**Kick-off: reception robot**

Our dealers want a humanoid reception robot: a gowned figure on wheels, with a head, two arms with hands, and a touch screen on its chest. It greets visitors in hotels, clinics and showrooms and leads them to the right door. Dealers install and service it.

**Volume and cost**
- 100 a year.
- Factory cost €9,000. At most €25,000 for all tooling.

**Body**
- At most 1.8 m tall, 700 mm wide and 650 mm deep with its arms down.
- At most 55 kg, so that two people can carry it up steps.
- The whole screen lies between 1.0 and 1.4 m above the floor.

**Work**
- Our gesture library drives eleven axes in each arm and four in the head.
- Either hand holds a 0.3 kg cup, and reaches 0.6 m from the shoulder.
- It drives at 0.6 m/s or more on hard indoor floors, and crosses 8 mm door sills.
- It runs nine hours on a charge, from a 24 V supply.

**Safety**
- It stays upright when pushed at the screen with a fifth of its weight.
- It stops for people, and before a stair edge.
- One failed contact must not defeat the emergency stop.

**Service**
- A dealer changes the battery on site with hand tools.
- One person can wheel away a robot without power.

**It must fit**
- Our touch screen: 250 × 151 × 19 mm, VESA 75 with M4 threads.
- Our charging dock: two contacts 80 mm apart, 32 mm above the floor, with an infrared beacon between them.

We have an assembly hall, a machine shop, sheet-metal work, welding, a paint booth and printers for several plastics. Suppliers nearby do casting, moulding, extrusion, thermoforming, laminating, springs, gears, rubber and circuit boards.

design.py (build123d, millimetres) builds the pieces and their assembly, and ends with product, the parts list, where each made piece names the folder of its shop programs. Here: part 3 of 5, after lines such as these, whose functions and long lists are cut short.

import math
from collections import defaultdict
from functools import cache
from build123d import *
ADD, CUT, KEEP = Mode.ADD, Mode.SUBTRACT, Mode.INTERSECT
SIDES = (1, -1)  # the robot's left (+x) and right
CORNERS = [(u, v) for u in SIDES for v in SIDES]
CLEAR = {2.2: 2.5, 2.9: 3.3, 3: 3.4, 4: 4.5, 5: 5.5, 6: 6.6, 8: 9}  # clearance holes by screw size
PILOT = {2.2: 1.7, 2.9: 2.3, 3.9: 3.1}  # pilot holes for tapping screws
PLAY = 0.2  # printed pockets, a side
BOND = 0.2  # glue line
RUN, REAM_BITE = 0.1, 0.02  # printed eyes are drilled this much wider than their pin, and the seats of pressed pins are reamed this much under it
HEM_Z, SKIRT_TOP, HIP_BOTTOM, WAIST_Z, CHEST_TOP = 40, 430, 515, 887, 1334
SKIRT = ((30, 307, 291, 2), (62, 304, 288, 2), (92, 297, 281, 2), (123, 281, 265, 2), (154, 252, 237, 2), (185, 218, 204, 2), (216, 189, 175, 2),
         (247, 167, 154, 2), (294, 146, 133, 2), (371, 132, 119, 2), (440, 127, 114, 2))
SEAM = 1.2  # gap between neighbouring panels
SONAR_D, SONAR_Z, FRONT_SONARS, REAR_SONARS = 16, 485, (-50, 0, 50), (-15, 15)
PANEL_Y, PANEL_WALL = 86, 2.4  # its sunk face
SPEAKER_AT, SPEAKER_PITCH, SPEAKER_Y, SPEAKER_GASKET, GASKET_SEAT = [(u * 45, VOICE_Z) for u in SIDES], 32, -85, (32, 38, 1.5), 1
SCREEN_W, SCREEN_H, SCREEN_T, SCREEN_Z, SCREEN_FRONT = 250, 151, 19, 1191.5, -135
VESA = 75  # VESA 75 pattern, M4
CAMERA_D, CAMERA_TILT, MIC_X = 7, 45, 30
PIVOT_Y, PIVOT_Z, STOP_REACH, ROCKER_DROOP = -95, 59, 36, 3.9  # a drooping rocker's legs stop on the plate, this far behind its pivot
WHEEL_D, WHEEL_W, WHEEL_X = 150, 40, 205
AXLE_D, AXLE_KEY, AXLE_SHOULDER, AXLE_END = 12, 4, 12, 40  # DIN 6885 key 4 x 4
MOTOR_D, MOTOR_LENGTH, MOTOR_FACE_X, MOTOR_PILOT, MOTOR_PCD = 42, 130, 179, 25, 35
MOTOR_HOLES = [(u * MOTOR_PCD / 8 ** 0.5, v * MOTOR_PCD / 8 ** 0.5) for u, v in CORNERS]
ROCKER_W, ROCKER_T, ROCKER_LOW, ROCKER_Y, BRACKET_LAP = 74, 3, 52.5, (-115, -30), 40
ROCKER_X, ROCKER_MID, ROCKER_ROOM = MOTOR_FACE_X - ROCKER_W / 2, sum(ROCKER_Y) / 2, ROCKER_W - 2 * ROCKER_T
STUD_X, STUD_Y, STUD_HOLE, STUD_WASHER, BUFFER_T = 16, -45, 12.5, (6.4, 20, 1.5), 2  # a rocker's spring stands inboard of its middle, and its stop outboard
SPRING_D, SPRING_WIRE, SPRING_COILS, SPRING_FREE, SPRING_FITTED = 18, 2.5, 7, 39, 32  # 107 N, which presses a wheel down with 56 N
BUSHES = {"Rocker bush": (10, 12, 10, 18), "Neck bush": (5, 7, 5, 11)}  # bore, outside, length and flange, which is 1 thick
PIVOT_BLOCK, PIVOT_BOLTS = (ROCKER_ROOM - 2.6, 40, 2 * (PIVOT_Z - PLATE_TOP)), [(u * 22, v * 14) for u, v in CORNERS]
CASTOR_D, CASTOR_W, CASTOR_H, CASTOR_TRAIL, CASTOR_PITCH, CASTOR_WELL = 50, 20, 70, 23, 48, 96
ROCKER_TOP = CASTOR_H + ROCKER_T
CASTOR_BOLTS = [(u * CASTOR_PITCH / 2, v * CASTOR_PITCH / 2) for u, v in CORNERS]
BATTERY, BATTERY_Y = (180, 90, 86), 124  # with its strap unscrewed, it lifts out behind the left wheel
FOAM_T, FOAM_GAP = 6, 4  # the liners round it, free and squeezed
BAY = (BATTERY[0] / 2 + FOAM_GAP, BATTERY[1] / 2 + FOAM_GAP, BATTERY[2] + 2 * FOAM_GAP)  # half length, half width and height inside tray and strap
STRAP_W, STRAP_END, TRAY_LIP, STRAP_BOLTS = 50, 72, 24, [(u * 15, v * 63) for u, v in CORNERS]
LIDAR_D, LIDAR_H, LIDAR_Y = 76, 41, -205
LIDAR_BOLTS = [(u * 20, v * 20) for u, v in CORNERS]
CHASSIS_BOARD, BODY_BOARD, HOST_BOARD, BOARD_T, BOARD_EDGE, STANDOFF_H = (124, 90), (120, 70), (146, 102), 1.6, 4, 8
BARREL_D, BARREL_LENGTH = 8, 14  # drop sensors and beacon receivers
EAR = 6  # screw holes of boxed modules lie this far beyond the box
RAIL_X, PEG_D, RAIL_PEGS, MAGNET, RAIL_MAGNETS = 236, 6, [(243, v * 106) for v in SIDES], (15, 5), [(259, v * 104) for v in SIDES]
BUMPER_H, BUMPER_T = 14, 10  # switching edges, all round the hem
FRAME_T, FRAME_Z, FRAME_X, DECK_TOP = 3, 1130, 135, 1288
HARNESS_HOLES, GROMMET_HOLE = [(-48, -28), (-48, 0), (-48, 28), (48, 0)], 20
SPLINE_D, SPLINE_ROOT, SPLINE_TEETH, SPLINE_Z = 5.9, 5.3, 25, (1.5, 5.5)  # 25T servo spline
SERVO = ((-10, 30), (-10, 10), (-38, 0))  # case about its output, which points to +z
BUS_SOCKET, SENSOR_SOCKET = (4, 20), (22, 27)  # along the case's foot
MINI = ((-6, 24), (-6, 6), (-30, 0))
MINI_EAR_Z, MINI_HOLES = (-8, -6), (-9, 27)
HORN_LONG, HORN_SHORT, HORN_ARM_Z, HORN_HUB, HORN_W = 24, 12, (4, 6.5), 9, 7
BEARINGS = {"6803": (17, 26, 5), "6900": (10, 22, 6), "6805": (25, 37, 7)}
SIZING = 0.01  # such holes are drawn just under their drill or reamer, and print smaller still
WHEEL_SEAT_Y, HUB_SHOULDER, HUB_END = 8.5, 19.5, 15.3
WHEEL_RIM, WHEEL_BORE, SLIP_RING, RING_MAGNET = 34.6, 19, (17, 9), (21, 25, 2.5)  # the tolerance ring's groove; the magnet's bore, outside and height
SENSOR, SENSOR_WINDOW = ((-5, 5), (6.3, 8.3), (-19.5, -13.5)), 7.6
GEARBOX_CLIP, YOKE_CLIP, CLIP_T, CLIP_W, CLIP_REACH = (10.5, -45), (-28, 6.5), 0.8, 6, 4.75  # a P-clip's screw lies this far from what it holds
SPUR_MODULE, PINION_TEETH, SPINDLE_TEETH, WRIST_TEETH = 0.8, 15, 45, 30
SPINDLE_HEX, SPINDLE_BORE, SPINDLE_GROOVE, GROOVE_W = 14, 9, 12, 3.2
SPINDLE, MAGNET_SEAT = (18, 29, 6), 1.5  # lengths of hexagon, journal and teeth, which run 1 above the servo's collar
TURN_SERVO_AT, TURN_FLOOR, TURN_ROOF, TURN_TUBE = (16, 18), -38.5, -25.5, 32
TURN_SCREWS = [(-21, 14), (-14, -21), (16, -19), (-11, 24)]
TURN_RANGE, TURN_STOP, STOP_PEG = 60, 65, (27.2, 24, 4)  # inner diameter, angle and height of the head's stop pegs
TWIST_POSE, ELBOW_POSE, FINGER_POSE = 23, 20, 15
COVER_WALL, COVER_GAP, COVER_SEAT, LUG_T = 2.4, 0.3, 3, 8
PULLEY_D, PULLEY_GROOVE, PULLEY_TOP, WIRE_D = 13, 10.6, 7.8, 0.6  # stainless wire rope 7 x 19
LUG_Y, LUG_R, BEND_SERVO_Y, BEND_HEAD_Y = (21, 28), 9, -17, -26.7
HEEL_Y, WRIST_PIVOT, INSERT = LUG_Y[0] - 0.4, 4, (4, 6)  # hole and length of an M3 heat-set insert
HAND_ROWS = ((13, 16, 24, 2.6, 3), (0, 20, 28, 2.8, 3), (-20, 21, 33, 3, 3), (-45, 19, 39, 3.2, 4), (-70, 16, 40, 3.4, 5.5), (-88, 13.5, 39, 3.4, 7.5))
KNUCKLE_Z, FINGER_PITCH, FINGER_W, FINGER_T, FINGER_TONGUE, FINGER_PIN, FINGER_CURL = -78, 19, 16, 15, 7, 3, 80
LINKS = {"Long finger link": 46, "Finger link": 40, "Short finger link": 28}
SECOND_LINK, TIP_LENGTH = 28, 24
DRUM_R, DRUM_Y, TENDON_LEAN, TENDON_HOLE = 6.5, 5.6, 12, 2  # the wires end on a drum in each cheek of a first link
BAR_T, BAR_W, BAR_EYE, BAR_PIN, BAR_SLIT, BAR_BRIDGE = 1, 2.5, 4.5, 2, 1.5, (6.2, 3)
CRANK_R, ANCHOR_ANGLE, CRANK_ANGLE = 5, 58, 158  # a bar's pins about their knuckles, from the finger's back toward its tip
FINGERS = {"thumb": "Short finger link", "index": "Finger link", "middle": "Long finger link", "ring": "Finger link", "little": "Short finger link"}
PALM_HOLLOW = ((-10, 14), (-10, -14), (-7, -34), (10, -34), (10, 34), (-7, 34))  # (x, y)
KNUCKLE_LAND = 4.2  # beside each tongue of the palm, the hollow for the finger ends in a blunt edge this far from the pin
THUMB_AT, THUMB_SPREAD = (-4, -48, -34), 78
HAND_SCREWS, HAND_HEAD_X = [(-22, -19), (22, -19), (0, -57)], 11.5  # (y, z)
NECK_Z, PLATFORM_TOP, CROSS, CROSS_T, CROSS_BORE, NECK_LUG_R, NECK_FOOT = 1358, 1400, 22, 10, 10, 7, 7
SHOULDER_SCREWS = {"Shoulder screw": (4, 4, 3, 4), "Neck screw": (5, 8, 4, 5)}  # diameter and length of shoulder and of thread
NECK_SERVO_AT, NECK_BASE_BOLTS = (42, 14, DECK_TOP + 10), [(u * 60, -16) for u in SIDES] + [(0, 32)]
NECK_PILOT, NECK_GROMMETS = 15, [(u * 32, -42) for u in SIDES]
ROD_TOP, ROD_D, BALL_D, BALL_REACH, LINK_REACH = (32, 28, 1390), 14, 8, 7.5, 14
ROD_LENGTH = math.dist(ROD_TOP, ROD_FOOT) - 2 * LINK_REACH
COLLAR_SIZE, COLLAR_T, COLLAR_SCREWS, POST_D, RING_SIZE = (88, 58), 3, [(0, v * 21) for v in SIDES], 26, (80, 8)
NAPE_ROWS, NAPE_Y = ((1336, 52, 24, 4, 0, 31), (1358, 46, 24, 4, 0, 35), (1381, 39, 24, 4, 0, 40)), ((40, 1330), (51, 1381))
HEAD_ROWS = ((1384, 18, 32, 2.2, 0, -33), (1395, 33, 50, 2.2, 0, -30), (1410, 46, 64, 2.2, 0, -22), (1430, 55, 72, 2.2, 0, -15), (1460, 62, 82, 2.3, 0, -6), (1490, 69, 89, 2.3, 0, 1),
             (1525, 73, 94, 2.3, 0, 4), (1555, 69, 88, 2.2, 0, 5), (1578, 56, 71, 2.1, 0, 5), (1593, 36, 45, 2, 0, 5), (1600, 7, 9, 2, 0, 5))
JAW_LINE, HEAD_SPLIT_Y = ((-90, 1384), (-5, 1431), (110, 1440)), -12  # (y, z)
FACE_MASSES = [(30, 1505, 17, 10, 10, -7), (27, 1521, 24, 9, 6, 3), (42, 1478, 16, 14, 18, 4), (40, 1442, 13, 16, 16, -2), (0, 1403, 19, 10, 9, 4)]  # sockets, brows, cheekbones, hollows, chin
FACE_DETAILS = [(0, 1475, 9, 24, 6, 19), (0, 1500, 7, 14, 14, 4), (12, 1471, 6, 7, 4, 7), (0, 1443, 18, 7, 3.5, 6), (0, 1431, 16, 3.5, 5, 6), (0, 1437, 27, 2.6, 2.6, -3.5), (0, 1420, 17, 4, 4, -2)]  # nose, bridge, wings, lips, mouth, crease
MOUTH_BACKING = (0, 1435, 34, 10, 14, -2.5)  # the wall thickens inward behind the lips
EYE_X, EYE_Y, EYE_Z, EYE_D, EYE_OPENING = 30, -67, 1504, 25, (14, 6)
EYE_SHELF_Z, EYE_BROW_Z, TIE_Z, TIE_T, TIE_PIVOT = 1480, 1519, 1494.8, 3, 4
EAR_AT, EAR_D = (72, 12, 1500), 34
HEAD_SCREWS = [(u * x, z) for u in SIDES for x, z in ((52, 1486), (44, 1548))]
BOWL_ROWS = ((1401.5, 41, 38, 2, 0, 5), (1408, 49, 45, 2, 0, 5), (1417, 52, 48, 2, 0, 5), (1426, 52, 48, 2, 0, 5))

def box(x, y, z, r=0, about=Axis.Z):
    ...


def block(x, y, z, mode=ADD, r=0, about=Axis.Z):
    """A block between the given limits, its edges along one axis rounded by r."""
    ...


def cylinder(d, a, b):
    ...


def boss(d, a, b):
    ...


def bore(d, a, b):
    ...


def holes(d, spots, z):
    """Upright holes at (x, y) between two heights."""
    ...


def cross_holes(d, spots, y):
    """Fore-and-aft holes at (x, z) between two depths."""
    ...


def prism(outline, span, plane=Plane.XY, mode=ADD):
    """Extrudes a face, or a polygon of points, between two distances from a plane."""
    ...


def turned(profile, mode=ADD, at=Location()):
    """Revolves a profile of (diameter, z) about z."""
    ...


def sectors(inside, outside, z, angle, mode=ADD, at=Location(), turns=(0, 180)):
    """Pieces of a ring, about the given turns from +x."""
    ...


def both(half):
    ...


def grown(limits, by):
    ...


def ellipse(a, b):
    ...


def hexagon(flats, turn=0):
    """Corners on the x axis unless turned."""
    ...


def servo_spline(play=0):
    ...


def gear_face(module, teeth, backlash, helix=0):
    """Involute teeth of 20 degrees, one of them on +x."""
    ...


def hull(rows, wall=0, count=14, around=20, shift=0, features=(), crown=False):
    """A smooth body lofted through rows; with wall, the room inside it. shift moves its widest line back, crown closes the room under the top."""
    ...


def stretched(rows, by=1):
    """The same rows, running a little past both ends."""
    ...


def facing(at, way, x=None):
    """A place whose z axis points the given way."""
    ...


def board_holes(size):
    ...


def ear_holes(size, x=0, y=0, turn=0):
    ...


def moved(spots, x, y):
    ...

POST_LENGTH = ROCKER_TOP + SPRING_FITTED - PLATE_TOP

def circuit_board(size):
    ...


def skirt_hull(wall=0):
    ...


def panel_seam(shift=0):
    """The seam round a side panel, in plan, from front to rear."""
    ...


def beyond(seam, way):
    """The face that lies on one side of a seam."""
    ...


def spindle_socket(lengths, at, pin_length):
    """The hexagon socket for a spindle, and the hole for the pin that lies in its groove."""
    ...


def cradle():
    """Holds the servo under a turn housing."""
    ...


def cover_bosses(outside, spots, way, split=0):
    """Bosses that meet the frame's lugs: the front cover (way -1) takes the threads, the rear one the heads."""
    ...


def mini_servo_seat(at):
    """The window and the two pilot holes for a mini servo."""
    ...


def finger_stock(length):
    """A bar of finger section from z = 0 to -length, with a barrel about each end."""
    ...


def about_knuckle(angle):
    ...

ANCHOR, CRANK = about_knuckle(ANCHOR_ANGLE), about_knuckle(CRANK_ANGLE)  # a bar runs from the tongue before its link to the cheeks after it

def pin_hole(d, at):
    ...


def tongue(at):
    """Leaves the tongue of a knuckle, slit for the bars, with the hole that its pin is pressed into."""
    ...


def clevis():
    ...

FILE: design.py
def link_body(length):
    """A clevis, a slit for the bar, and a tongue with an arc in which the next link's crank pin runs."""
    add(finger_stock(length))
    clevis()
    tongue(Pos(0, 0, -length))
    prism([(-9, 0), (BAR_BRIDGE[0], 0), (BAR_BRIDGE[1], -length), (-9, -length)], both(BAR_SLIT / 2), Plane.XZ, CUT)
    with BuildSketch(Plane.XZ.shift_origin((0, 0, -length)), mode=Mode.PRIVATE) as arc:
        SlotArc(Edge.make_three_point_arc(*[(p.X, p.Z) for p in (about_knuckle(CRANK_ANGLE + k * FINGER_CURL / 2) for k in range(3))]), BAR_PIN + 0.7)
    extrude(arc.sketch, FINGER_TONGUE / 2, both=True, mode=CUT)


def finger_link(length):
    """The first of a finger. The closing wire lies on one drum and the opening wire on the other, each with its ball end in a pocket."""
    with BuildPart() as link:
        link_body(length)
        pin_hole(BAR_PIN - REAM_BITE, Pos(0, 0, -length) * Pos(ANCHOR))
        for v in SIDES:
            inner, outer = v * (DRUM_Y - 0.5), v * (DRUM_Y + 0.5)
            add(box(both(9), (inner, outer), (-DRUM_R - 0.8, 9)).cut(cylinder(2 * DRUM_R - WIRE_D, (0, -9, 0), (0, 9, 0))), mode=CUT)
            bore(2.4, (0, inner - v * 0.3, -DRUM_R), (0, v * 9, -DRUM_R))
    return link.part


def make_long_finger_link():
    return finger_link(LINKS["Long finger link"])


def make_finger_link():
    return finger_link(LINKS["Finger link"])


def make_short_finger_link():
    return finger_link(LINKS["Short finger link"])


def make_second_finger_link():
    with BuildPart() as link:
        link_body(SECOND_LINK)
        pin_hole(BAR_PIN - REAM_BITE, Pos(CRANK))
    return link.part


def make_fingertip():
    with BuildPart() as tip:
        add(finger_stock(TIP_LENGTH - FINGER_T / 2))
        clevis()
        pin_hole(BAR_PIN - REAM_BITE, Pos(CRANK))
    return tip.part


def bar_ends(length):
    """In the frame of the link that it lies in."""
    return about_knuckle(ANCHOR_ANGLE - FINGER_POSE), about_knuckle(CRANK_ANGLE + FINGER_POSE) - Vector(0, 0, length)


def finger_bar(length):
    span = math.dist(*bar_ends(length))
    with BuildPart() as bar:
        with BuildSketch():
            Rectangle(span, BAR_W, align=(Align.MIN, Align.CENTER))
            with Locations((0, 0), (span, 0)):
                Circle(BAR_EYE / 2)
                Circle((BAR_PIN + RUN) / 2, mode=CUT)
        extrude(amount=BAR_T / 2, both=True)
    return bar.part


def make_long_finger_bar():
    return finger_bar(LINKS["Long finger link"])


def make_finger_bar():
    return finger_bar(LINKS["Finger link"])


def make_short_finger_bar():
    return finger_bar(LINKS["Short finger link"])


def tendon(u, z):
    """A point of the opening (u = 1) or the closing wire before its drum, in the frame of a left knuckle."""
    lean = math.radians(TENDON_LEAN)
    return (u * (DRUM_R / math.cos(lean) - z * math.tan(lean)), u * DRUM_Y, z)


KNUCKLES = {"thumb": Pos(*THUMB_AT) * Rot(-THUMB_SPREAD, 0, 0), **{name: Pos(0, (k - 1.5) * FINGER_PITCH, KNUCKLE_Z) for k, name in enumerate(list(FINGERS)[1:])}}
BEND_SERVO = facing((0, BEND_SERVO_Y, 0), (0, -1, 0), (0, 0, -1))
HAND_SPLIT = FINGER_T / 2


def wrist_room():
    """The hand's heel lies between the lugs of the wrist fork, and tips under its plate."""
    reach = LUG_R + 1
    for u in SIDES:
        span = sorted((u * HEEL_Y, u * 40))
        bore(2 * reach, (0, span[0], 0), (0, span[1], 0))
        prism([(-reach + 1.5, -5), (reach - 1.5, -5), (reach + 14, 16), (-reach - 14, 16)], (-span[1], -span[0]), Plane.XZ, CUT)
        prism([(u * 8, 14), (u * 30, 3.5), (u * 30, 20), (u * 8, 20)], both(40), Plane.XZ, CUT)


@cache
def palm():
    root = KNUCKLE_Z + FINGER_T / 2 + 1
    with BuildPart() as part:
        add(hull(HAND_ROWS, count=10))
        block((-30, HAND_SPLIT), both(50), (root, 20), KEEP)
        wrist_room()
        for name, at in KNUCKLES.items():
            stub = 22 if name == "thumb" else 12
            add(at * Pos(0, 0, stub) * finger_stock(stub))
            tongue(at)
            add([at * box((0, FINGER_T), (v * FINGER_TONGUE / 2, v * FINGER_PITCH / 2), (0, KNUCKLE_LAND)) for v in SIDES], mode=CUT)
            pin_hole(BAR_PIN - REAM_BITE, at * Pos(ANCHOR))
        add(BEND_SERVO * box(grown(MINI, 0.1)[0], (-6.1, 10), grown(MINI, 0.1)[2]), mode=CUT)
        block((-6.1, 10), (BEND_SERVO_Y - MINI_EAR_Z[1] - PLAY, BEND_SERVO_Y - MINI_EAR_Z[0] + PLAY), (-31, 14), CUT)
        block((-5.4, 10), (-LUG_Y[0], 0), both(5.4), CUT)
        bore(INSERT[0], (0, 12, 0), (0, HEEL_Y, 0))
        block((-11, 10), both(6.5), (-34, 14), CUT)  # wires and cable pass the servo
        block((-11, 0), (6, 14.5), (-18, -3), CUT)
        with BuildSketch(Plane.XY.offset(root + 6)) as hollow:  # its floor rises at both edges, with the skin
            Polygon(*PALM_HOLLOW, align=None)
        add(extrude(hollow.sketch, -root, mode=Mode.PRIVATE) & box((-12, 12), (-31, 32), (root + 6, -26), 3, Axis.X), mode=CUT)
        block((-5.5, 10), both(35.6), (root + 6, -48), CUT)  # the liners of the outer fingers
        block((-8, 10), (-31, -19), (-40, -22.8), CUT)  # and of the thumb
        for y, z in HAND_SCREWS:
            boss(7, (-10.5, y, z), (HAND_SPLIT, y, z))
            bore(PILOT[2.9], (-3, y, z), (HAND_SPLIT, y, z))
        for name, at in KNUCKLES.items():
            add([at * cylinder(TENDON_HOLE, tendon(u, 2), tendon(u, 22 if name == "thumb" else 17)) for u in SIDES], mode=CUT)
    return part.part


@cache
def hand_back():
    with BuildPart() as back:
        add(hull(HAND_ROWS, count=10))
        block((HAND_SPLIT, 40), both(50), (-100, 20), KEEP)
        add(hull(stretched(HAND_ROWS), 2, 10), mode=CUT)
        inside = hull(HAND_ROWS, 1, 10)
        for y, z in HAND_SCREWS:
            add(cylinder(9, (HAND_SPLIT, y, z), (40, y, z)) & inside)
            bore(CLEAR[2.9], (HAND_SPLIT, y, z), (40, y, z))
            bore(6, (HAND_HEAD_X, y, z), (40, y, z))
        for y in ((-16, -12), (8, 12)):  # ribs that hold the servo down
            add(box((6.1, 40), y, (-22, 4)) & inside)
        wrist_room()
        block((0, HAND_SPLIT + 1), both(50), (-100, KNUCKLE_Z + 8), CUT)
    return back.part


def make_left_palm():
    return palm()


def make_right_palm():
    return mirror(palm(), Plane.YZ)


def make_left_hand_back():
    return hand_back()


def make_right_hand_back():
    return mirror(hand_back(), Plane.YZ)


# ---------------------------------------------------------------- neck and head

def neck_servo_place(side):
    x, y, z = NECK_SERVO_AT
    return facing((side * x, y, z), (0, 1, 0), (-side, 0, 0))


HEAD_TURN = Pos(0, 0, PLATFORM_TOP) * Rot(0, 180, 0)
LUG_SPAN = (CROSS / 2 + 0.3, CROSS / 2 + SHOULDER_SCREWS["Neck screw"][1] - 1 - PLAY)  # the screws' heads run on the flanges of the bushes
COLLAR_Z = CHEST_TOP + 0.6

def make_neck_base():
    x, y, z = NECK_SERVO_AT
    with BuildPart() as base:
        block(both(x + 13), (y - 41, y + 3), (DECK_TOP, z + 14), r=3)
        for bx, by in NECK_BASE_BOLTS:
            block((min(bx - 6, 0), max(bx + 6, 0)), (min(by - 6, 0), by + 6), (DECK_TOP, DECK_TOP + NECK_FOOT), r=2)
        block(both(7), both(26), (z + 13, COLLAR_Z), r=3)
        boss(POST_D, (0, 0, z), (0, 0, COLLAR_Z + 4))
        for u in SIDES:  # a V of lugs carries the pitch bushes
            with BuildSketch(Plane.XZ):
                Polygon(*[(u * px, pz) for px, pz in ((7, COLLAR_Z), (LUG_SPAN[0] + 1, COLLAR_Z), (LUG_SPAN[1], NECK_Z - 8), (LUG_SPAN[1], NECK_Z), (LUG_SPAN[0], NECK_Z), (LUG_SPAN[0], NECK_Z - 12))][::u], align=None)
            extrude(amount=6, both=True)
            boss(2 * NECK_LUG_R, (u * LUG_SPAN[0], 0, NECK_Z), (u * LUG_SPAN[1], 0, NECK_Z))
            add(neck_servo_place(u) * box(*grown(SERVO, PLAY)), mode=CUT)
            block((u * (x - 7), u * (x + 14)), (y, y + 4), (DECK_TOP, z + 15), CUT)
            block((u * 22, u * 42), (y - 42, y - 34), (DECK_TOP, z + SERVO[1][1] + PLAY), CUT)  # plugs
        bore(BUSHES["Neck bush"][1] - SIZING, (-30, 0, NECK_Z), (30, 0, NECK_Z))
        boss(NECK_PILOT - PLAY, (0, 0, DECK_TOP - FRAME_T - 1), (0, 0, DECK_TOP))  # pilot, and bush for the head's cable
        holes(11, [(0, 0)], (DECK_TOP - FRAME_T - 1, NECK_Z))
        holes(CLEAR[4], NECK_BASE_BOLTS, (DECK_TOP, DECK_TOP + NECK_FOOT))
        holes(PILOT[2.9], COLLAR_SCREWS, (COLLAR_Z - 9, COLLAR_Z))
    return base.part


def make_neck_cross():
    with BuildPart() as cross:
        Box(CROSS, CROSS, CROSS_T)
        Cylinder(CROSS_BORE / 2, CROSS_T, mode=CUT)
        chamfer(cross.edges().filter_by(GeomType.CIRCLE), 1)
        bore(4, (-CROSS, 0, 0), (CROSS, 0, 0))
        bore(4, (0, -CROSS, 0), (0, CROSS, 0))
    return cross.part


def make_neck_platform():
    x, y, z = ROD_TOP
    with BuildPart() as platform:
        turned([(0, NECK_Z + 17), (24, NECK_Z + 17), (30, z - 4), (42, z + 1), (70, z + 6), (70, PLATFORM_TOP - 0.5), (HUB_SHOULDER, PLATFORM_TOP - 0.5), (HUB_SHOULDER, PLATFORM_TOP + 0.9), (0, PLATFORM_TOP + 0.9)])
        for u in SIDES:
            with BuildSketch(Plane.XZ.offset(-u * sum(LUG_SPAN) / 2)):
                Polygon((-NECK_LUG_R, NECK_Z), (NECK_LUG_R, NECK_Z), (21, z + 7), (-21, z + 7), align=None)
                with Locations((0, NECK_Z)):
                    Circle(NECK_LUG_R)
            extrude(amount=(LUG_SPAN[1] - LUG_SPAN[0]) / 2, both=True)
            block((u * (x - 5), u * (x + 5)), (y - BALL_REACH - 14, y - BALL_REACH), (z - 5, PLATFORM_TOP - 0.5), r=2, about=Axis.Y)
            bore(INSERT[0], (u * x, y - BALL_REACH - INSERT[1] - 2, z), (u * x, y - BALL_REACH, z))
            block((u * 18, u * 45), (y - BALL_REACH, 45), (z - 8, PLATFORM_TOP), CUT)
        bore(BUSHES["Neck bush"][1] - SIZING, (0, -30, NECK_Z), (0, 30, NECK_Z))
        holes(BEARINGS["6803"][0] + PLAY, [(0, 0)], (PLATFORM_TOP, PLATFORM_TOP + 1))
        holes(SPINDLE_BORE + 1, [(0, 0)], (NECK_Z, PLATFORM_TOP))
        spindle_socket(SPINDLE, HEAD_TURN, 40)
        sectors(HUB_SHOULDER + 2, TURN_TUBE + 1.2, (0, STOP_PEG[2] + 0.5), 2 * TURN_STOP + STOP_PEG[1], CUT, HEAD_TURN)  # the yaw housing's pegs meet their ends before the cable winds up
    return platform.part


ROD_THREAD, ROD_RELIEF = 7, 1.5


def make_neck_rod():
    with BuildPart() as rod:
        end = [(0, -ROD_THREAD), (2.4, -ROD_THREAD), (3, 0.3 - ROD_THREAD), (3, -ROD_RELIEF), (2.3, -ROD_RELIEF), (2.3, 0), (6, 0), (ROD_D, 9)]
        turned(end + [(d, ROD_LENGTH - z) for d, z in end[::-1]])
    return rod.part


def make_collar():
    with BuildPart() as collar:
        prism(ellipse(*COLLAR_SIZE), (COLLAR_Z, COLLAR_Z + COLLAR_T))
        chamfer(collar.faces().sort_by(Axis.Z)[-1].edges(), 1.6)
        span = (COLLAR_Z - 1, COLLAR_Z + COLLAR_T + 1)
        holes(POST_D + 2 * PLAY, [(0, 0)], span)
        block(both(LUG_SPAN[1] + 0.5), both(NECK_LUG_R + 0.5), span, CUT)
        for u in SIDES:
            block((u * 36, u * 69), (ROD_TOP[1] - 15, 70), span, CUT, r=9)
        holes(CLEAR[2.9], COLLAR_SCREWS, span)
        holes(4, [(0, 33)], span)  # lead of the light ring
    return collar.part


def make_nape_guard():
    with BuildPart() as guard:
        add(hull(NAPE_ROWS, count=4))
        prism([*NAPE_Y, (90, NAPE_Y[1][1]), (90, NAPE_Y[0][1])], both(70), Plane.YZ, KEEP)
        block(both(70), both(90), (COLLAR_Z + COLLAR_T, NAPE_ROWS[-1][0] - 1), KEEP)
        add(hull(NAPE_ROWS, 4, 4), mode=CUT)
    return guard.part


def make_neck_ring():
    d, height = RING_SIZE
    with BuildPart() as ring:
        turned([(d, 0), (d - 8, height), (d - 24, height), (d - 26, 0), (d - 22, 0), (d - 21, height - 2), (d - 10, height - 2), (d - 5, 0)])
    return ring.part


def make_head_bowl():
    floor = BOWL_ROWS[0][0]
    with BuildPart() as bowl:
        add(hull(BOWL_ROWS, count=8))
        add(hull(stretched(BOWL_ROWS), 2, 8) & box(both(60), both(60), (floor + 2, 1500)), mode=CUT)
        boss(TURN_TUBE + 5, (0, 0, floor), (0, 0, floor + 5.5))
        holes(TURN_TUBE + BOND, [(0, 0)], (floor, floor + 6))
        holes(6.5, [(-x, y) for x, y in TURN_SCREWS], (floor, floor + 2))  # a driver reaches the yaw servo's screws
    return bowl.part


EYE_SERVO = facing((0, EYE_Y, EYE_SHELF_Z - MINI_EAR_Z[0]), (0, 0, 1), (0, 1, 0))


def make_head_frame():
    shelf, plate = (EYE_SHELF_Z - 6, EYE_SHELF_Z), (HEAD_SPLIT_Y - LUG_T / 2, HEAD_SPLIT_Y + LUG_T / 2)
    with BuildPart() as frame:
        add(HEAD_TURN * cradle())
        block(both(EYE_X + 5), (EYE_Y - 5, -12.5), shelf, r=2)
        block(both(7), (EYE_Y - 12.5, EYE_Y), shelf, r=3)
        with BuildSketch(Plane.XZ.offset(-plate[1])) as upright:
            (x0, z0), (x1, z1) = HEAD_SCREWS[:2]
            Polygon((-x0 - 5, EYE_SHELF_Z - 2), (x0 + 5, EYE_SHELF_Z - 2), (x0 + 5, z0 + 5), (x1 + 5, z1 + 5), (-x1 - 5, z1 + 5), (-x0 - 5, z0 + 5), align=None)
            fillet(upright.vertices(), 3)
            with Locations((0, (z0 + z1) / 2)):
                RectangleRounded(48, z1 - z0 - 10, 8, mode=CUT)
        extrude(amount=LUG_T)
        for u in SIDES:
            block((u * (EYE_X - 5), u * (EYE_X + 5)), (EYE_Y - 4.5, plate[1] - 1), (EYE_BROW_Z, EYE_BROW_Z + 5), r=3)
        holes(FINGER_PIN + 0.25, [(u * EYE_X, EYE_Y) for u in SIDES], (shelf[0], EYE_BROW_Z + 5))
        mini_servo_seat(EYE_SERVO)
        cross_holes(CLEAR[2.9], HEAD_SCREWS, plate)
    return frame.part


def make_eye():
    """About the eyeball's centre."""
    low, high, tie = EYE_SHELF_Z + 0.3 - EYE_Z, EYE_BROW_Z - 0.3 - EYE_Z, TIE_Z - EYE_Z
    with BuildPart() as eye:
        Sphere(EYE_D / 2)
        boss(8, (0, 0, low), (0, 0, high))
        with BuildSketch(Plane.XY.offset(tie - 3.3)):
            with Locations((0, HORN_LONG / 2)):
                SlotCenterToCenter(HORN_LONG, 7, rotation=90)
        extrude(amount=TIE_T + 6.6)
        block(both(5), (HORN_LONG - 6, 40), (tie - 0.3, tie + TIE_T + 0.3), CUT)
        holes(FINGER_PIN + BOND / 2, [(0, 0), (0, HORN_LONG)], (low, high))
        bore(4.5, (0, -EYE_D, 0), (0, 2 - EYE_D / 2, 0))  # pupil
    return eye.part


def make_tie_bar():
    with BuildPart() as bar:
        with BuildSketch():
            SlotCenterToCenter(2 * EYE_X, 9)
            Circle((TIE_PIVOT + 0.3) / 2, mode=CUT)
            with GridLocations(2 * EYE_X, 0, 2, 1):
                Circle((FINGER_PIN + 0.3) / 2, mode=CUT)
        extrude(amount=TIE_T)
    return bar.part


def jaw_line():
    prism([*JAW_LINE, (110, 1370), (-90, 1370)], both(100), Plane.YZ, CUT)


def make_face():
    masses = tuple(FACE_MASSES)
    with BuildPart() as face:
        add(hull(HEAD_ROWS, 0, 76, 60, features=masses + tuple(FACE_DETAILS)))
        block(both(100), (-150, HEAD_SPLIT_Y - COVER_GAP / 2), (1370, 1620), KEEP)
        add(hull(HEAD_ROWS, COVER_WALL + 0.6, 30, 36, features=(*masses, MOUTH_BACKING), crown=True), mode=CUT)
        jaw_line()
        for u in SIDES:
            across, high = EYE_OPENING
            lids = Face(Wire([Edge.make_three_point_arc((-across, 0), (0, v * high), (across, 0)) for v in SIDES]))
            prism(Pos(u * EYE_X, EYE_Z) * Rot(0, 0, u * 5) * lids, (50, 120), Plane.XZ, CUT)
            with Locations((u * EYE_X, EYE_Y, EYE_Z)):
                Sphere(EYE_D / 2 + 0.8, rotation=(0, 0, 90), mode=CUT)
        cover_bosses(hull(HEAD_ROWS, 1.5, 22, 24, crown=True), HEAD_SCREWS, -1, HEAD_SPLIT_Y)
    return face.part


def make_skull():
    x, y, z = EAR_AT
    with BuildPart() as skull:
        add(hull(HEAD_ROWS, 0, 22, 24))
        boss(EAR_D + 5, (-x, y, z), (x, y, z))
        block(both(100), (HEAD_SPLIT_Y + COVER_GAP / 2, 150), (1370, 1620), KEEP)
        add(hull(HEAD_ROWS, COVER_WALL + 0.6, 22, 24, crown=True), mode=CUT)
        jaw_line()
        for u in SIDES:
            bore(10 + BOND, (u * 60, y, z), (u * x, y, z))
            bore(EAR_D + 1, (u * x, y, z), (u * 80, y, z))
        cover_bosses(hull(HEAD_ROWS, 1.5, 22, 24, crown=True), HEAD_SCREWS, 1, HEAD_SPLIT_Y)
    return skull.part


def make_ear():
    with BuildPart() as ear:
        turned([(0, -4), (9, -4), (10, -3.5), (10, 0), (EAR_D, 0), (EAR_D, 1.5), (EAR_D - 5, 3.5), (EAR_D - 10, 3.5), (EAR_D - 13, 2), (0, 2)])
    return ear.part


# ---------------------------------------------------------------- bought parts

HEADS = {"ISO4762": {3: (5.5, 3, 2.5), 4: (7, 4, 3), 5: (8.5, 5, 4), 6: (10, 6, 5), 8: (13, 8, 6)}, "ISO7380": {3: (5.7, 1.65, 2), 4: (7.6, 2.2, 2.5), 6: (10.5, 3.3, 4)},
         "TAPPING": {2.2: (4.2, 1.83, 1.5), 2.9: (5.5, 2.41, 2), 3.9: (7.4, 3.24, 2.5)}}  # head diameter, height, key


def make_screw(standard, d, length):
    tip = [(0, -length), (0.2 * d, -length), (d, 0.8 * d - length)] if standard == "TAPPING" else [(0, -length), (0.77 * d, -length), (d, 0.12 * d - length)]
    with BuildPart() as screw:
        if standard == "ISO10642":
            turned([*tip, (d, -0.62 * d), (2.24 * d, 0), (0, 0)])
            prism(hexagon(0.625 * d), (-1.8, 0), mode=CUT)
        else:
            across, height, key = HEADS[standard][d]
            crown = {"ISO4762": [(across, 0.9 * height), (0.9 * across, height)], "ISO7380": [(across, 0.15 * height), (0.8 * across, 0.65 * height), (0.45 * across, height)],
                     "TAPPING": [(across, 0.55 * height), (0.66 * across, height)]}[standard]
            turned([*tip, (d, 0), (across, 0), *crown, (0, height)])
            prism(hexagon(key), (0.45 * height, height), mode=CUT)
    return screw.part


def make_shoulder_screw(name):
    """It seats on z = 0."""
    d, length, thread, reach = SHOULDER_SCREWS[name]
    top = length + 3
    with BuildPart() as screw:
        turned([(0, -reach), (thread - 0.6, -reach), (thread, 0.3 - reach), (thread, 0), (d, 0), (d, length), (d + 3, length), (d + 3, top - 0.3), (d + 2.4, top), (0, top)])
        prism(hexagon(d / 2), (top - 1.5, top), mode=CUT)
    return screw.part


def make_lock_nut(d):
    flats, metal, height = {4: (7, 3.2, 5), 6: (10, 5.2, 7), 8: (13, 6.8, 9.2)}[d]
    with BuildPart() as nut:
        prism(hexagon(flats), (0, metal))
        turned([(0, 0), (0.94 * flats, 0), (0.94 * flats, 0.8 * height), (0.8 * flats, height), (0, height)])
        bore(d, (0, 0, 0), (0, 0, height))
    return nut.part


def make_panel_nut(d, flats, height):
    with BuildPart() as nut:
        prism(hexagon(flats), (0, height))
        bore(d, (0, 0, 0), (0, 0, height))
    return nut.part


def make_pin(d, length):
    with BuildPart() as pin:
        turned([(0, 0), (0.8 * d, 0), (d, 0.1 * d), (d, length - 0.1 * d), (0.8 * d, length), (0, length)])
    return pin.part


def make_spring_pin(d, length):
    """As it sits in its hole."""
    wall = 0.1 * d  # ISO 13337
    with BuildPart() as pin:
        turned([(d - 2 * wall, 0), (d - wall, 0), (d, 0.2 * d), (d, length - 0.2 * d), (d - wall, length), (d - 2 * wall, length)])
        block(both(0.06 * d), (-d, 0), (0, length), CUT)
    return pin.part


def make_ring(inside, outside, low, high, broken=None):
    """broken is the diameter whose edges are chamfered."""
    with BuildPart() as ring:
        turned([(inside, low), (outside, low), (outside, high), (inside, high)])
        if broken:
            chamfer(ring.edges().filter_by(GeomType.CIRCLE).filter_by(lambda e: abs(2 * e.radius - broken) < 0.01), 0.3)
    return ring.part


def make_bearing_ring(size, outer):
    inside, outside, width = BEARINGS[size]
    split = inside + 0.32 * (outside - inside)
    return make_ring(split + 0.2, outside, 0, width, outside) if outer else make_ring(inside, split, 0, width, inside)


def make_tolerance_ring():
    """A split strip with waves, as it sits pressed between groove and bore."""
    (groove, width), strip, waves = SLIP_RING, 0.3, 14
    low, high = (groove + strip) / 2 - 0.01, (WHEEL_BORE - strip) / 2 + 0.02
    line = [(r, math.radians(3 + 354 * (k + share) / waves)) for k in range(waves) for r, share in ((low, 0.1), (high, 0.4), (high, 0.6), (low, 0.9))]
    with BuildPart() as ring:
        prism([((r + u * strip / 2) * math.cos(t), (r + u * strip / 2) * math.sin(t)) for u in SIDES for r, t in line[::u]], both((width - PLAY) / 2))
    return ring.part


def make_standoff():
    with BuildPart() as standoff:
        prism(hexagon(5.5), (0, STANDOFF_H))
        bore(3, (0, 0, 0), (0, 0, STANDOFF_H))
    return standoff.part


def make_grommet():
    with BuildPart() as grommet:
        turned([(15, 2), (25, 2), (25, 0), (GROMMET_HOLE, 0), (GROMMET_HOLE, -FRAME_T), (25, -FRAME_T), (25, -FRAME_T - 2), (15, -FRAME_T - 2)])
        fillet(grommet.edges().filter_by(GeomType.CIRCLE).filter_by(lambda e: e.radius > 12), 0.8)
        fillet(grommet.edges().filter_by(GeomType.CIRCLE).filter_by(lambda e: abs(e.radius - 7.5) < 0.01), 0.4)
    return grommet.part


def make_clip(d):
    """A P-clip about its screw, closed round what lies along y."""
    x, r = -CLIP_REACH - d / 2, d / 2 + CLIP_T
    with BuildPart() as clip:
        block((x, CLIP_W / 2 + 0.3), both(CLIP_W / 2), (0, 2 * CLIP_T))
        boss(2 * r, (x, -CLIP_W / 2, r), (x, CLIP_W / 2, r))
        cross_holes(d, [(x, r)], both(CLIP_W))
        holes(CLEAR[2.9], [(0, 0)], (0, 2 * CLIP_T))
    return clip.part


def servo_case(size, collar):
    block(*size, r=1.2)
    boss(collar, (0, 0, 0), (0, 0, SPLINE_Z[0]))
    bore(SPLINE_D + 0.15, (0, 0, -4), (0, 0, SPLINE_Z[0]))


def make_servo_case():
    with BuildPart() as case:
        servo_case(SERVO, 13)
        for v in SIDES:  # keyed bus sockets
            block(BUS_SOCKET, (v * 4, v * 10), (SERVO[2][0], SERVO[2][0] + 10), CUT)
        block(SENSOR_SOCKET, (-10, -6), (SERVO[2][0], SERVO[2][0] + 4), CUT)
    return case.part


def make_mini_servo_case():
    with BuildPart() as case:
        with BuildSketch(Plane.XY.offset(MINI_EAR_Z[0])):
            with Locations((sum(MINI_HOLES) / 2, 0)):
                SlotOverall(MINI_HOLES[1] - MINI_HOLES[0] + 6, 11)
        extrude(amount=MINI_EAR_Z[1] - MINI_EAR_Z[0])
        holes(CLEAR[2.2], [(x, 0) for x in MINI_HOLES], MINI_EAR_Z)
        servo_case(MINI, 10)
        block((5, 15), both(6), (MINI[2][0], MINI[2][0] + 4), CUT)  # keyed bus sockets
    return case.part


def make_servo_output():
    with BuildPart() as output:
        boss(SPLINE_D, (0, 0, -4), (0, 0, SPLINE_Z[0]))
        prism(servo_spline(), SPLINE_Z)
        bore(3, (0, 0, SPLINE_Z[1] - 6), (0, 0, SPLINE_Z[1]))
    return output.part


def spline_hub(top):
    prism(servo_spline(0.06), SPLINE_Z, mode=CUT)
    bore(CLEAR[3], (0, 0, 0), (0, 0, top))


def make_horn(reach):
    with BuildPart() as horn:
        boss(HORN_HUB, (0, 0, SPLINE_Z[0] + 0.3), (0, 0, HORN_ARM_Z[1]))
        with BuildSketch(Plane.XY.offset(HORN_ARM_Z[0])):
            with Locations((reach / 2, 0)):
                SlotCenterToCenter(reach, HORN_W)
        extrude(amount=HORN_ARM_Z[1] - HORN_ARM_Z[0])
        spline_hub(HORN_ARM_Z[1])
        holes(3, [(reach, 0)], HORN_ARM_Z)
    return horn.part


PINION_TOP = 7.5


def make_pinion():
    with BuildPart() as pinion:
        prism(gear_face(SPUR_MODULE, PINION_TEETH, 0.06), (SPLINE_Z[0] + 0.3, PINION_TOP))
        spline_hub(PINION_TOP)
    return pinion.part


def make_angle_sensor():
    with BuildPart() as sensor:
        block(*SENSOR)
    return sensor.part


def make_ball_stud():
    with BuildPart() as stud:
        Sphere(BALL_D / 2)
        boss(3, (0, 0, -BALL_REACH - 4), (0, 0, 0))
        prism(hexagon(5), (-BALL_REACH, 1.5 - BALL_REACH))
    return stud.part


def make_ball_link():
    """The eye lies across y; the shank points to -z."""
    with BuildPart() as link:
        boss(12, (0, -2, 0), (0, 2, 0))
        turned([(0, -LINK_REACH), (6, -LINK_REACH), (6, -8), (3.8, -5), (0, -5)])
        Sphere(BALL_D / 2 + 0.04, rotation=(90, 0, 0), mode=CUT)
        bore(3, (0, 0, -LINK_REACH), (0, 0, ROD_THREAD + 0.6 - LINK_REACH))
    return link.part


def make_drive_motor():
    brake, gearbox = 27 - MOTOR_LENGTH, -42
    with BuildPart() as motor:
        turned([(0, -MOTOR_LENGTH), (MOTOR_D - 2, -MOTOR_LENGTH), (MOTOR_D - 2, brake), (MOTOR_D, brake), (MOTOR_D, gearbox - 1), (MOTOR_D - 1, gearbox - 0.5), (MOTOR_D, gearbox),
                (MOTOR_D, -1), (MOTOR_D - 2, 0), (MOTOR_PILOT, 0), (MOTOR_PILOT, 2.5), (0, 2.5)])
        bore(15.1, (0, 0, -20), (0, 0, 3))
        holes(4, MOTOR_HOLES, (-8, 0))
    return motor.part


def make_brake_lever():
    """A stirrup on the brake; y is up. Pulled outward, it latches and frees the wheel."""
    inside, z = MOTOR_D / 2 + 1, 13 - MOTOR_LENGTH
    with BuildPart() as lever:
        turned([(2 * inside, z - 4), (2 * inside + 4, z - 4), (2 * inside + 4, z + 4), (2 * inside, z + 4)])
        block(both(MOTOR_D), (-5, MOTOR_D), (z - 5, z + 5), KEEP)
        for u in SIDES:
            boss(4, (u * (MOTOR_D / 2 - 1), 0, z), (u * (inside + 3), 0, z))
        boss(5, (0, inside + 0.5, z), (0, 58, z))
        with Locations((0, 60, z)):
            Sphere(7)
    return lever.part


KEY_Z = (AXLE_SHOULDER + 4, AXLE_SHOULDER + 24)


def make_drive_shaft():
    with BuildPart() as shaft:
        turned([(0, -20), (15, -20), (15, AXLE_SHOULDER), (AXLE_D, AXLE_SHOULDER), (AXLE_D, AXLE_END - 1), (AXLE_D - 1, AXLE_END - 0.5), (0, AXLE_END - 0.5)])
        block((AXLE_D / 2 - 2.5, AXLE_D), both(AXLE_KEY / 2), KEY_Z, CUT)
        bore(5, (0, 0, AXLE_END - 14), (0, 0, AXLE_END))
    return shaft.part


def make_key():
    with BuildPart() as key:
        block((AXLE_D / 2 - 2.5, AXLE_D / 2 + 1.5), both(AXLE_KEY / 2), KEY_Z, r=1.9, about=Axis.X)
    return key.part


WHEEL_MID, RIM_D = WHEEL_X - MOTOR_FACE_X, 110


def make_wheel_hub():
    low, high = WHEEL_MID - WHEEL_W / 2 + 2, WHEEL_MID + WHEEL_W / 2 - 2
    with BuildPart() as hub:
        turned([(AXLE_D + 0.03, AXLE_SHOULDER), (32, AXLE_SHOULDER), (32, WHEEL_MID - 3), (RIM_D - 8, WHEEL_MID - 3), (RIM_D - 8, low), (RIM_D, low), (RIM_D, high), (RIM_D - 8, high),
                (RIM_D - 8, WHEEL_MID + 3), (32, WHEEL_MID + 3), (32, AXLE_END), (AXLE_D + 0.03, AXLE_END)])
        block((0, AXLE_D / 2 + 1.8), both(AXLE_KEY / 2 + 0.02), (0, 60), CUT)
        with PolarLocations(34, 6):
            Cylinder(10, 200, mode=CUT)
    return hub.part


def make_tyre():
    with BuildPart() as tyre:
        with Locations((0, 0, WHEEL_MID)):
            Cylinder(WHEEL_D / 2, WHEEL_W)
        fillet(tyre.edges().filter_by(GeomType.CIRCLE), 9)
        bore(RIM_D, (0, 0, 0), (0, 0, 60))
    return tyre.part


def make_castor_plate():
    with BuildPart() as plate:
        block(both(30), both(30), (-2, 0), r=6)
        turned([(0, -2), (40, -2), (40, -6), (12, -6), (12, -13), (18, -13), (18, -15), (0, -15)])
        holes(6.2, CASTOR_BOLTS, (-2, 0))
    return plate.part


def make_castor_fork():
    axle_z = CASTOR_D / 2 - CASTOR_H
    with BuildPart() as fork:
        turned([(12.2, -6.1), (40, -6.1), (40, -12.9), (12.2, -12.9)])
        for u in SIDES:
            with BuildSketch(Plane.YZ.offset(u * 13.5)):
                Polygon((-13, -12), (CASTOR_TRAIL - 6, axle_z - 4), (CASTOR_TRAIL + 7, axle_z + 2), (14, -12), align=None)
                with Locations((CASTOR_TRAIL, axle_z)):
                    Circle(7.5)
            extrude(amount=1, both=True)
        boss(6, (-17, CASTOR_TRAIL, axle_z), (17, CASTOR_TRAIL, axle_z))
    return fork.part


def make_castor_wheel():
    with BuildPart() as wheel:
        Cylinder(CASTOR_D / 2, CASTOR_W)
        fillet(wheel.edges().filter_by(GeomType.CIRCLE), 4)
        Cylinder(8, 24.6)
        Cylinder(3.05, 30, mode=CUT)
    return wheel.part


def make_battery():
    with BuildPart() as battery:
        block(both(BATTERY[0] / 2), both(BATTERY[1] / 2), (0, BATTERY[2]))
        fillet(battery.edges(), 3)
        block((-70, -54), (-42, -32), (BATTERY[2] - 8, BATTERY[2]), CUT)  # XT60 socket
    return battery.part


def make_tray_liner():
    with BuildPart() as liner:
        block(both(BAY[0]), both(40), (0, TRAY_LIP + 9), r=2, about=Axis.Y)
        block(both(BAY[0] - FOAM_T), both(40), (FOAM_T, 60), CUT)
        block(both(BAY[0]), both(40), (TRAY_LIP - 1.5, 60), CUT)
    return liner.part


def make_strap_liner():
    with BuildPart() as liner:
        block(both(STRAP_W / 2), both(BAY[1]), (0, BAY[2]), r=2, about=Axis.X)
        block(both(STRAP_W), both(BAY[1] - FOAM_T), (0, BAY[2] - FOAM_T), CUT)
        block(both(STRAP_W), both(BAY[1]), (0, 20), CUT)
    return liner.part


def make_bush(name):
    """Its flange bears on z = 0."""
    inside, outside, length, flange = BUSHES[name]
    with BuildPart() as bush:
        turned([(inside + 0.05, 1), (flange, 1), (flange, 0), (outside, 0), (outside, 1.5 - length), (outside - 0.6, 1 - length), (inside + 0.05, 1 - length)])
    return bush.part


def make_panel_magnet():
    with BuildPart() as magnet:
        boss(MAGNET[0], (0, 0, 0), (0, 0, MAGNET[1]))
        chamfer(magnet.edges().filter_by(GeomType.CIRCLE), 0.2)
    return magnet.part


def make_bumper(side):
    """A length of switching edge as it lies on the hem: on the left side panel (side 1), or on the rear of the skirt (side 0)."""
    a, b = (half + BUMPER_T for half in SKIRT[1][1:3])
    with BuildPart() as bumper:
        prism(ellipse(a, b), (HEM_Z, HEM_Z + BUMPER_H), Plane.XY.rotated((0, 0, 180 * side)))
        chamfer(bumper.edges().filter_by(GeomType.ELLIPSE), 3)
        if side:
            prism(beyond(panel_seam(SEAM), (300, 0)), (0, SKIRT_TOP), mode=KEEP)
        else:
            block(both(400), (0, 400), (0, SKIRT_TOP), KEEP)
            for turn in (0, 180):
                prism(beyond(panel_seam(), (300, 0)), (0, SKIRT_TOP), Plane.XY.rotated((0, 0, turn)), CUT)
        add(skirt_hull().rotate(Axis.Z, 180 * side), mode=CUT)
    return bumper.part


def make_barrel_sensor():
    with BuildPart() as sensor:
        turned([(0, 0), (BARREL_D, 0), (BARREL_D, 0.5 - BARREL_LENGTH), (BARREL_D - 1, -BARREL_LENGTH), (0, -BARREL_LENGTH)])
    return sensor.part


def make_module(size):
    """A boxed module with two screw ears, and a socket in its top."""
    length, width, height = size
    with BuildPart() as module:
        block(both(length / 2), both(width / 2), (0, height), r=2)
        block(both(length / 2 + EAR + 4.5), both(6), (0, 2), r=4)
        holes(CLEAR[4], ear_holes(size), (0, 2))
        block(both(length / 2 - 5), both(3.5), (height - 4, height), CUT)
    return module.part


def make_lidar():
    with BuildPart() as lidar:
        turned([(0, 0), (LIDAR_D, 0), (LIDAR_D, 20), (LIDAR_D - 6, 21), (LIDAR_D - 8, LIDAR_H - 3), (LIDAR_D - 14, LIDAR_H), (0, LIDAR_H)])
        holes(3, LIDAR_BOLTS, (0, 8))
    return lidar.part


def make_sonar():
    with BuildPart() as sonar:
        turned([(0, -18), (SONAR_D - 1, -18), (SONAR_D, -17), (SONAR_D, -1.5), (SONAR_D + 3, -1.5), (SONAR_D + 3, -0.4), (0, -0.4)])
    return sonar.part


def make_host():
    with BuildPart() as host:
        add(circuit_board(HOST_BOARD))
        block(both(22), both(22), (BOARD_T, 14))  # heat sink
        for x in range(-18, 19, 6):
            block((x - 1.8, x + 1.8), both(23), (5, 15), CUT)
        for x in (-48, -26, -4, 18, 40):  # network, USB, display and supply sockets
            block((x, x + 15), (-HOST_BOARD[1] / 2, 16 - HOST_BOARD[1] / 2), (BOARD_T, 12))
    return host.part


def make_screen():
    with BuildPart() as screen:
        block(both(SCREEN_W / 2), both(SCREEN_H / 2), (0, SCREEN_T), r=1.5)
        holes(4, [(u * VESA / 2, v * VESA / 2) for u, v in CORNERS], (0, 8))
        block(both(8), both(5), (0, 6), CUT)  # sockets
    return screen.part


def make_camera():
    return make_pin(CAMERA_D, CAMERA_D)


def make_microphone():
    with BuildPart() as microphone:
        boss(9.7, (0, 0, 0), (0, 0, 4.5))
    return microphone.part


def make_speaker():
    with BuildPart() as speaker:
        block(both(20), both(20), (0, 1.5), r=4)
        turned([(0, -16), (24, -16), (24, -9), (34, 0), (34, 1.5), (0, 1.5)])
        turned([(0, -5), (12, -5), (32, 1.5), (0, 1.5)], CUT)
        holes(CLEAR[2.2], [(u * SPEAKER_PITCH / 2, v * SPEAKER_PITCH / 2) for u, v in CORNERS], (0, 2))
    return speaker.part


def make_stop_body():
    with BuildPart() as body:
        turned([(0, -13), (22, -13), (22, 0), (29.5, 0), (29.5, 10), (27.5, 11), (18.3, 11), (18.3, 5), (0, 5)])
    return body.part


def make_stop_head():
    with BuildPart() as head:
        boss(40, (0, 0, 20), (0, 0, 39))
        fillet(head.edges().group_by(Axis.Z)[-1], 9)
        boss(18, (0, 0, 10), (0, 0, 21))
    return head.part


def make_stop_contacts():
    with BuildPart() as contacts:
        block(both(14.5), both(14.5), (-19, -13), r=2)
        block(both(10), both(19), (-47, -19))
    return contacts.part


def make_switch():
    with BuildPart() as switch:
        turned([(0, -14), (19, -14), (19.8, -PANEL_WALL - 3), (20.8, -PANEL_WALL), (19.8, -PANEL_WALL), (19.8, 0), (23, 0), (22, 2), (16.6, 2), (14, 4), (0, 4)])
        for y in (-3.5, 3.5):
            block(both(2.4), (y - 0.4, y + 0.4), (-22, -14))
    return switch.part


def make_socket():
    with BuildPart() as socket:
        turned([(0, -14), (12, -14), (12, 0), (13.8, 0), (13.8, 2), (6.3, 2), (6.3, -8), (2.45, -8), (2.45, 0), (0, 0)])
        for y in (-4, 0):
            block(both(1.1), (y - 0.2, y + 0.2), (-18.5, -14))
    return socket.part


# ---------------------------------------------------------------- putting it together
# Screws in metal threads without a lock nut get medium threadlocker. Driven joints end where the controller stops them.

UP, DOWN, FRONT, REAR, LEFT, RIGHT = (0, 0, 1), (0, 0, -1), (0, -1, 0), (0, 1, 0), (1, 0, 0), (-1, 0, 0)
HERE, FLIP, HALF_TURN = Location(), Rot(180, 0, 0), Rot(0, 0, 180)
NAMES, ARM_JOINTS = {1: "left", -1: "right"}, ("swing", "lift", "twist", "elbow", "wrist roll", "wrist bend")
SERVO_TORQUE, MINI_TORQUE = (1.15, 1.45), (0.47, 0.9)  # N m, steady and at the current limit that spares teeth, sockets and wires
SERVO_SPEED = 480  # degrees a second at the steady torque; 750 free
WORM_YIELD, SPUR_YIELD, WIRE_YIELD = 0.44, 0.9, 0.6

PLACES, BODIES = defaultdict(list), defaultdict(list, chassis=[])
JOINS, JOINTS, STOPS, COUPLES, LOOPS, SPRINGS, DRIVES, TOOLS, CABLES = [], [], [], [], [], [], [], [], []


def numbers(vector):
    return [round(v, 4) + 0.0 for v in vector]


class Bench:
    """A frame to build in. It notes where each copy sits, what it moves with, and the way it comes in."""

    def __init__(self, at=HERE, body="chassis", steps=None):
        self.at, self.body, self.steps = at, body, [] if steps is None else steps

    def there(self, at=HERE, body=None):
        return Bench(self.at * at, body or self.body, self.steps)

    def aside(self, at=HERE, body=None):
        return Bench(self.at * at, body or self.body)

    def point(self, *at):
        return numbers((self.at * Pos(*at)).position)

    def way(self, direction):
        return numbers(((self.at * Pos(direction)).position - self.at.position).normalized())

    def copy(self, piece, at=HERE, body=None):
        PLACES[piece].append(self.at * at)
        name = f"{piece}-{len(PLACES[piece])}"
        BODIES[body or self.body].append(name)
        return name

    def step(self, names, way=UP, travel=60):
        self.steps.append({"put": list(names), "from": self.way(way), "travel": travel} if self.steps else {"put": list(names)})
        return names

    def put(self, piece, at=HERE, way=UP, travel=60, **joins):
        name = self.copy(piece, at)
        JOINS.extend([name, other, how] for how, other in joins.items())
        return self.step([name], way, travel)[0]

    def take(self, name, group, way=UP, travel=100):
        """Adds what was built aside."""
        self.steps.append({"group": name, "steps": group.steps})
        self.steps.append({"put": [f"@{name}"], "from": self.way(way), "travel": travel} if len(self.steps) > 1 else {"put": [f"@{name}"]})

    def detour(self, *moves):
        """The last step comes in round corners; the moves count from its place outward."""
        self.steps[-1] = {"put": self.steps[-1]["put"], "path": [numbers(Vector(self.way(move)) * Vector(move).length) for move in moves]}

    def fasten(self, piece, spots, way=UP, travel=60):
        """Screws, nuts or standoffs at points, all from one side."""
        return self.step([self.copy(piece, facing(spot, way)) for spot in spots], way, travel)

    def bearing(self, size, at, way, inner, outer):
        """Gives the inner and the outer ring, each on its own body."""
        return self.step([self.copy(f"Bearing {size} inner ring", at, inner), self.copy(f"Bearing {size} outer ring", at, outer)], way)

    def servo(self, kind, at, output_at, output_body, way, travel=60):
        return self.step([self.copy(f"{kind} case", at), self.copy(f"{kind} output", output_at, output_body)], way, travel)

    def hinge(self, name, on, axis, limits=None, at=(0, 0, 0), **more):
        """The body that it moves has the joint's name."""
        JOINTS.append({"name": name, "type": "hinge", "on": on, "moves": name, "at": self.point(*at), "axis": self.way(axis), **({"range": limits} if limits else {}), **more})


def level(spots, z):
    return [(x, y, z) for x, y in spots]


def upright(spots, y):
    return [(x, y, z) for x, z in spots]


def drive(joint, by, torque, gain, speed, **more):
    DRIVES.append({"joint": joint, "by": by, "rated": round(torque[0] * gain, 2), "peak": round(torque[1] * gain, 2), "speed": speed, **more})

def add_module(bench, piece, size, at, screw):
    bench = bench.there(at)
    bench.put(piece)
    bench.fasten(screw, level(ear_holes(size), 2))


def add_standoffs(bench, size, sheet):
    bench.fasten("Standoff", level(board_holes(size), 0))
    bench.fasten("Button screw M3x5", level(board_holes(size), -sheet), DOWN)


def add_board(bench, piece, size):
    bench.put(piece, Pos(0, 0, STANDOFF_H))
    bench.fasten("Button screw M3x5", level(board_holes(size), STANDOFF_H + BOARD_T))


def add_castor(bench, name, at):
    seat, bench = bench.there(at * Pos(0, 0, CASTOR_H)), bench.there(Pos(at.position) * Pos(0, 0, CASTOR_H))
    axle = facing((0, CASTOR_TRAIL, CASTOR_D / 2 - CASTOR_H), LEFT)
    parts = bench.step([seat.copy("Castor plate"), bench.copy("Castor fork", HERE, name), bench.copy("Castor wheel", axle, f"{name} wheel")], DOWN, 100)
    seat.fasten("Button screw M6x16", level(CASTOR_BOLTS, 3))
    for spot in level(CASTOR_BOLTS, -2):
        seat.fasten("Lock nut M6", [spot], DOWN, 80)
        x, y, _ = Vector(seat.point(*spot)) - at.position
        if y > CASTOR_TRAIL:  # round the wheel
            bench.detour((0, 0, -11.2), (math.copysign(13, x), -2, 0), (0, 0, -70))
    bench.hinge(name, bench.body, UP)
    bench.hinge(f"{name} wheel", name, LEFT, at=axle.position)
    return [f"{name} wheel", parts[2]]


def add_suspension(bench, side, rocker, channel):
    """The stop screw is turned down until its buffer touches the rocker, with all six wheels on a level floor, and is locked from below."""
    post, stop = (bench.there(Pos(side * (ROCKER_X + u * STUD_X), STUD_Y)) for u in (-1, 1))
    top, washer = ROCKER_TOP + SPRING_FITTED, STUD_WASHER[2]
    post.put("Spring post", Pos(0, 0, top - POST_LENGTH / 2))
    spring = post.put("Rocker spring", Pos(0, 0, ROCKER_TOP))
    post.put("Stud washer", Pos(0, 0, top))
    post.fasten("Cap screw M6x65", [(0, 0, top + washer)], travel=80)
    buffer = stop.put("Rocker buffer", Pos(0, 0, ROCKER_TOP))
    stop.put("Stud washer", Pos(0, 0, ROCKER_TOP + BUFFER_T))
    stop.fasten("Cap screw M6x45", [(0, 0, ROCKER_TOP + BUFFER_T + washer)])
    stop.fasten("Nut M6", [(0, 0, HEM_Z)], DOWN, 20)
    SPRINGS.append({"copy": spring, "from": [rocker, post.point(0, 0, ROCKER_TOP)], "to": [bench.body, post.point(0, 0, top)]})
    STOPS.extend({"joint": rocker, "at": at, "between": [channel, other]} for at, other in ((-ROCKER_DROOP, "Chassis plate-1"), (0, buffer)))


def add_rocker(bench, side):
    """Gives its drive wheel."""
    rocker, name, out = f"{NAMES[side]} rocker", f"{NAMES[side]} wheel", (side, 0, 0)
    unit = bench.aside(HERE, rocker)
    channel = unit.put("Rocker", Pos(side * ROCKER_X, ROCKER_MID))
    unit.put("Motor bracket", facing((side * (MOTOR_FACE_X + ROCKER_T / 2) - ROCKER_T / 2, 0, WHEEL_D / 2), LEFT, REAR), out, weld=channel)
    pivot = unit.there(facing((side * ROCKER_X, PIVOT_Y, PIVOT_Z), out, REAR))
    bearing = pivot.aside(HERE, "chassis")
    pivot_block = bearing.put("Pivot block")
    for end in (HERE, FLIP):
        bearing.there(end).put("Rocker bush", Pos(0, 0, PIVOT_BLOCK[0] / 2), press=pivot_block)
    bearing.there(HERE, rocker).put("Pivot sleeve", travel=80)
    unit.take(f"{rocker} pivot", bearing, DOWN)
    pivot.fasten("Cap screw M6x90", [(0, 0, -ROCKER_W / 2)], DOWN, 100)
    pivot.fasten("Lock nut M6", [(0, 0, ROCKER_W / 2)])
    axle = unit.there(facing((side * MOTOR_FACE_X, 0, WHEEL_D / 2), out, REAR))
    *motor, _ = axle.step([axle.copy("Drive motor"), axle.copy("Drive shaft", HERE, name), axle.copy("Brake lever", HERE if side > 0 else HALF_TURN)], DOWN)
    axle.fasten("Cap screw M4x10", level(MOTOR_HOLES, ROCKER_T))
    turning = axle.there(HERE, name)
    turning.put("Key", way=LEFT)
    wheel = turning.step([turning.copy("Wheel hub"), turning.copy("Tyre")])
    turning.put("Washer", Pos(0, 0, AXLE_END))
    turning.fasten("Cap screw M5x10", [(0, 0, AXLE_END + 1)])
    bench.take(rocker, unit, UP, 150)
    bench.fasten("Cap screw M5x20", level(moved(PIVOT_BOLTS, side * ROCKER_X, PIVOT_Y), HEM_Z), DOWN)
    add_suspension(bench, side, rocker, channel)
    bench.hinge(rocker, "chassis", LEFT, [-ROCKER_DROOP, 0], at=pivot.at.position, holds_by="load")  # the floor holds it up against its spring
    bench.hinge(name, rocker, LEFT, at=(side * WHEEL_X, 0, WHEEL_D / 2))
    drive(name, motor, (4.8, 12), 1, 535, brake=True)
    return [name, wheel[1]]
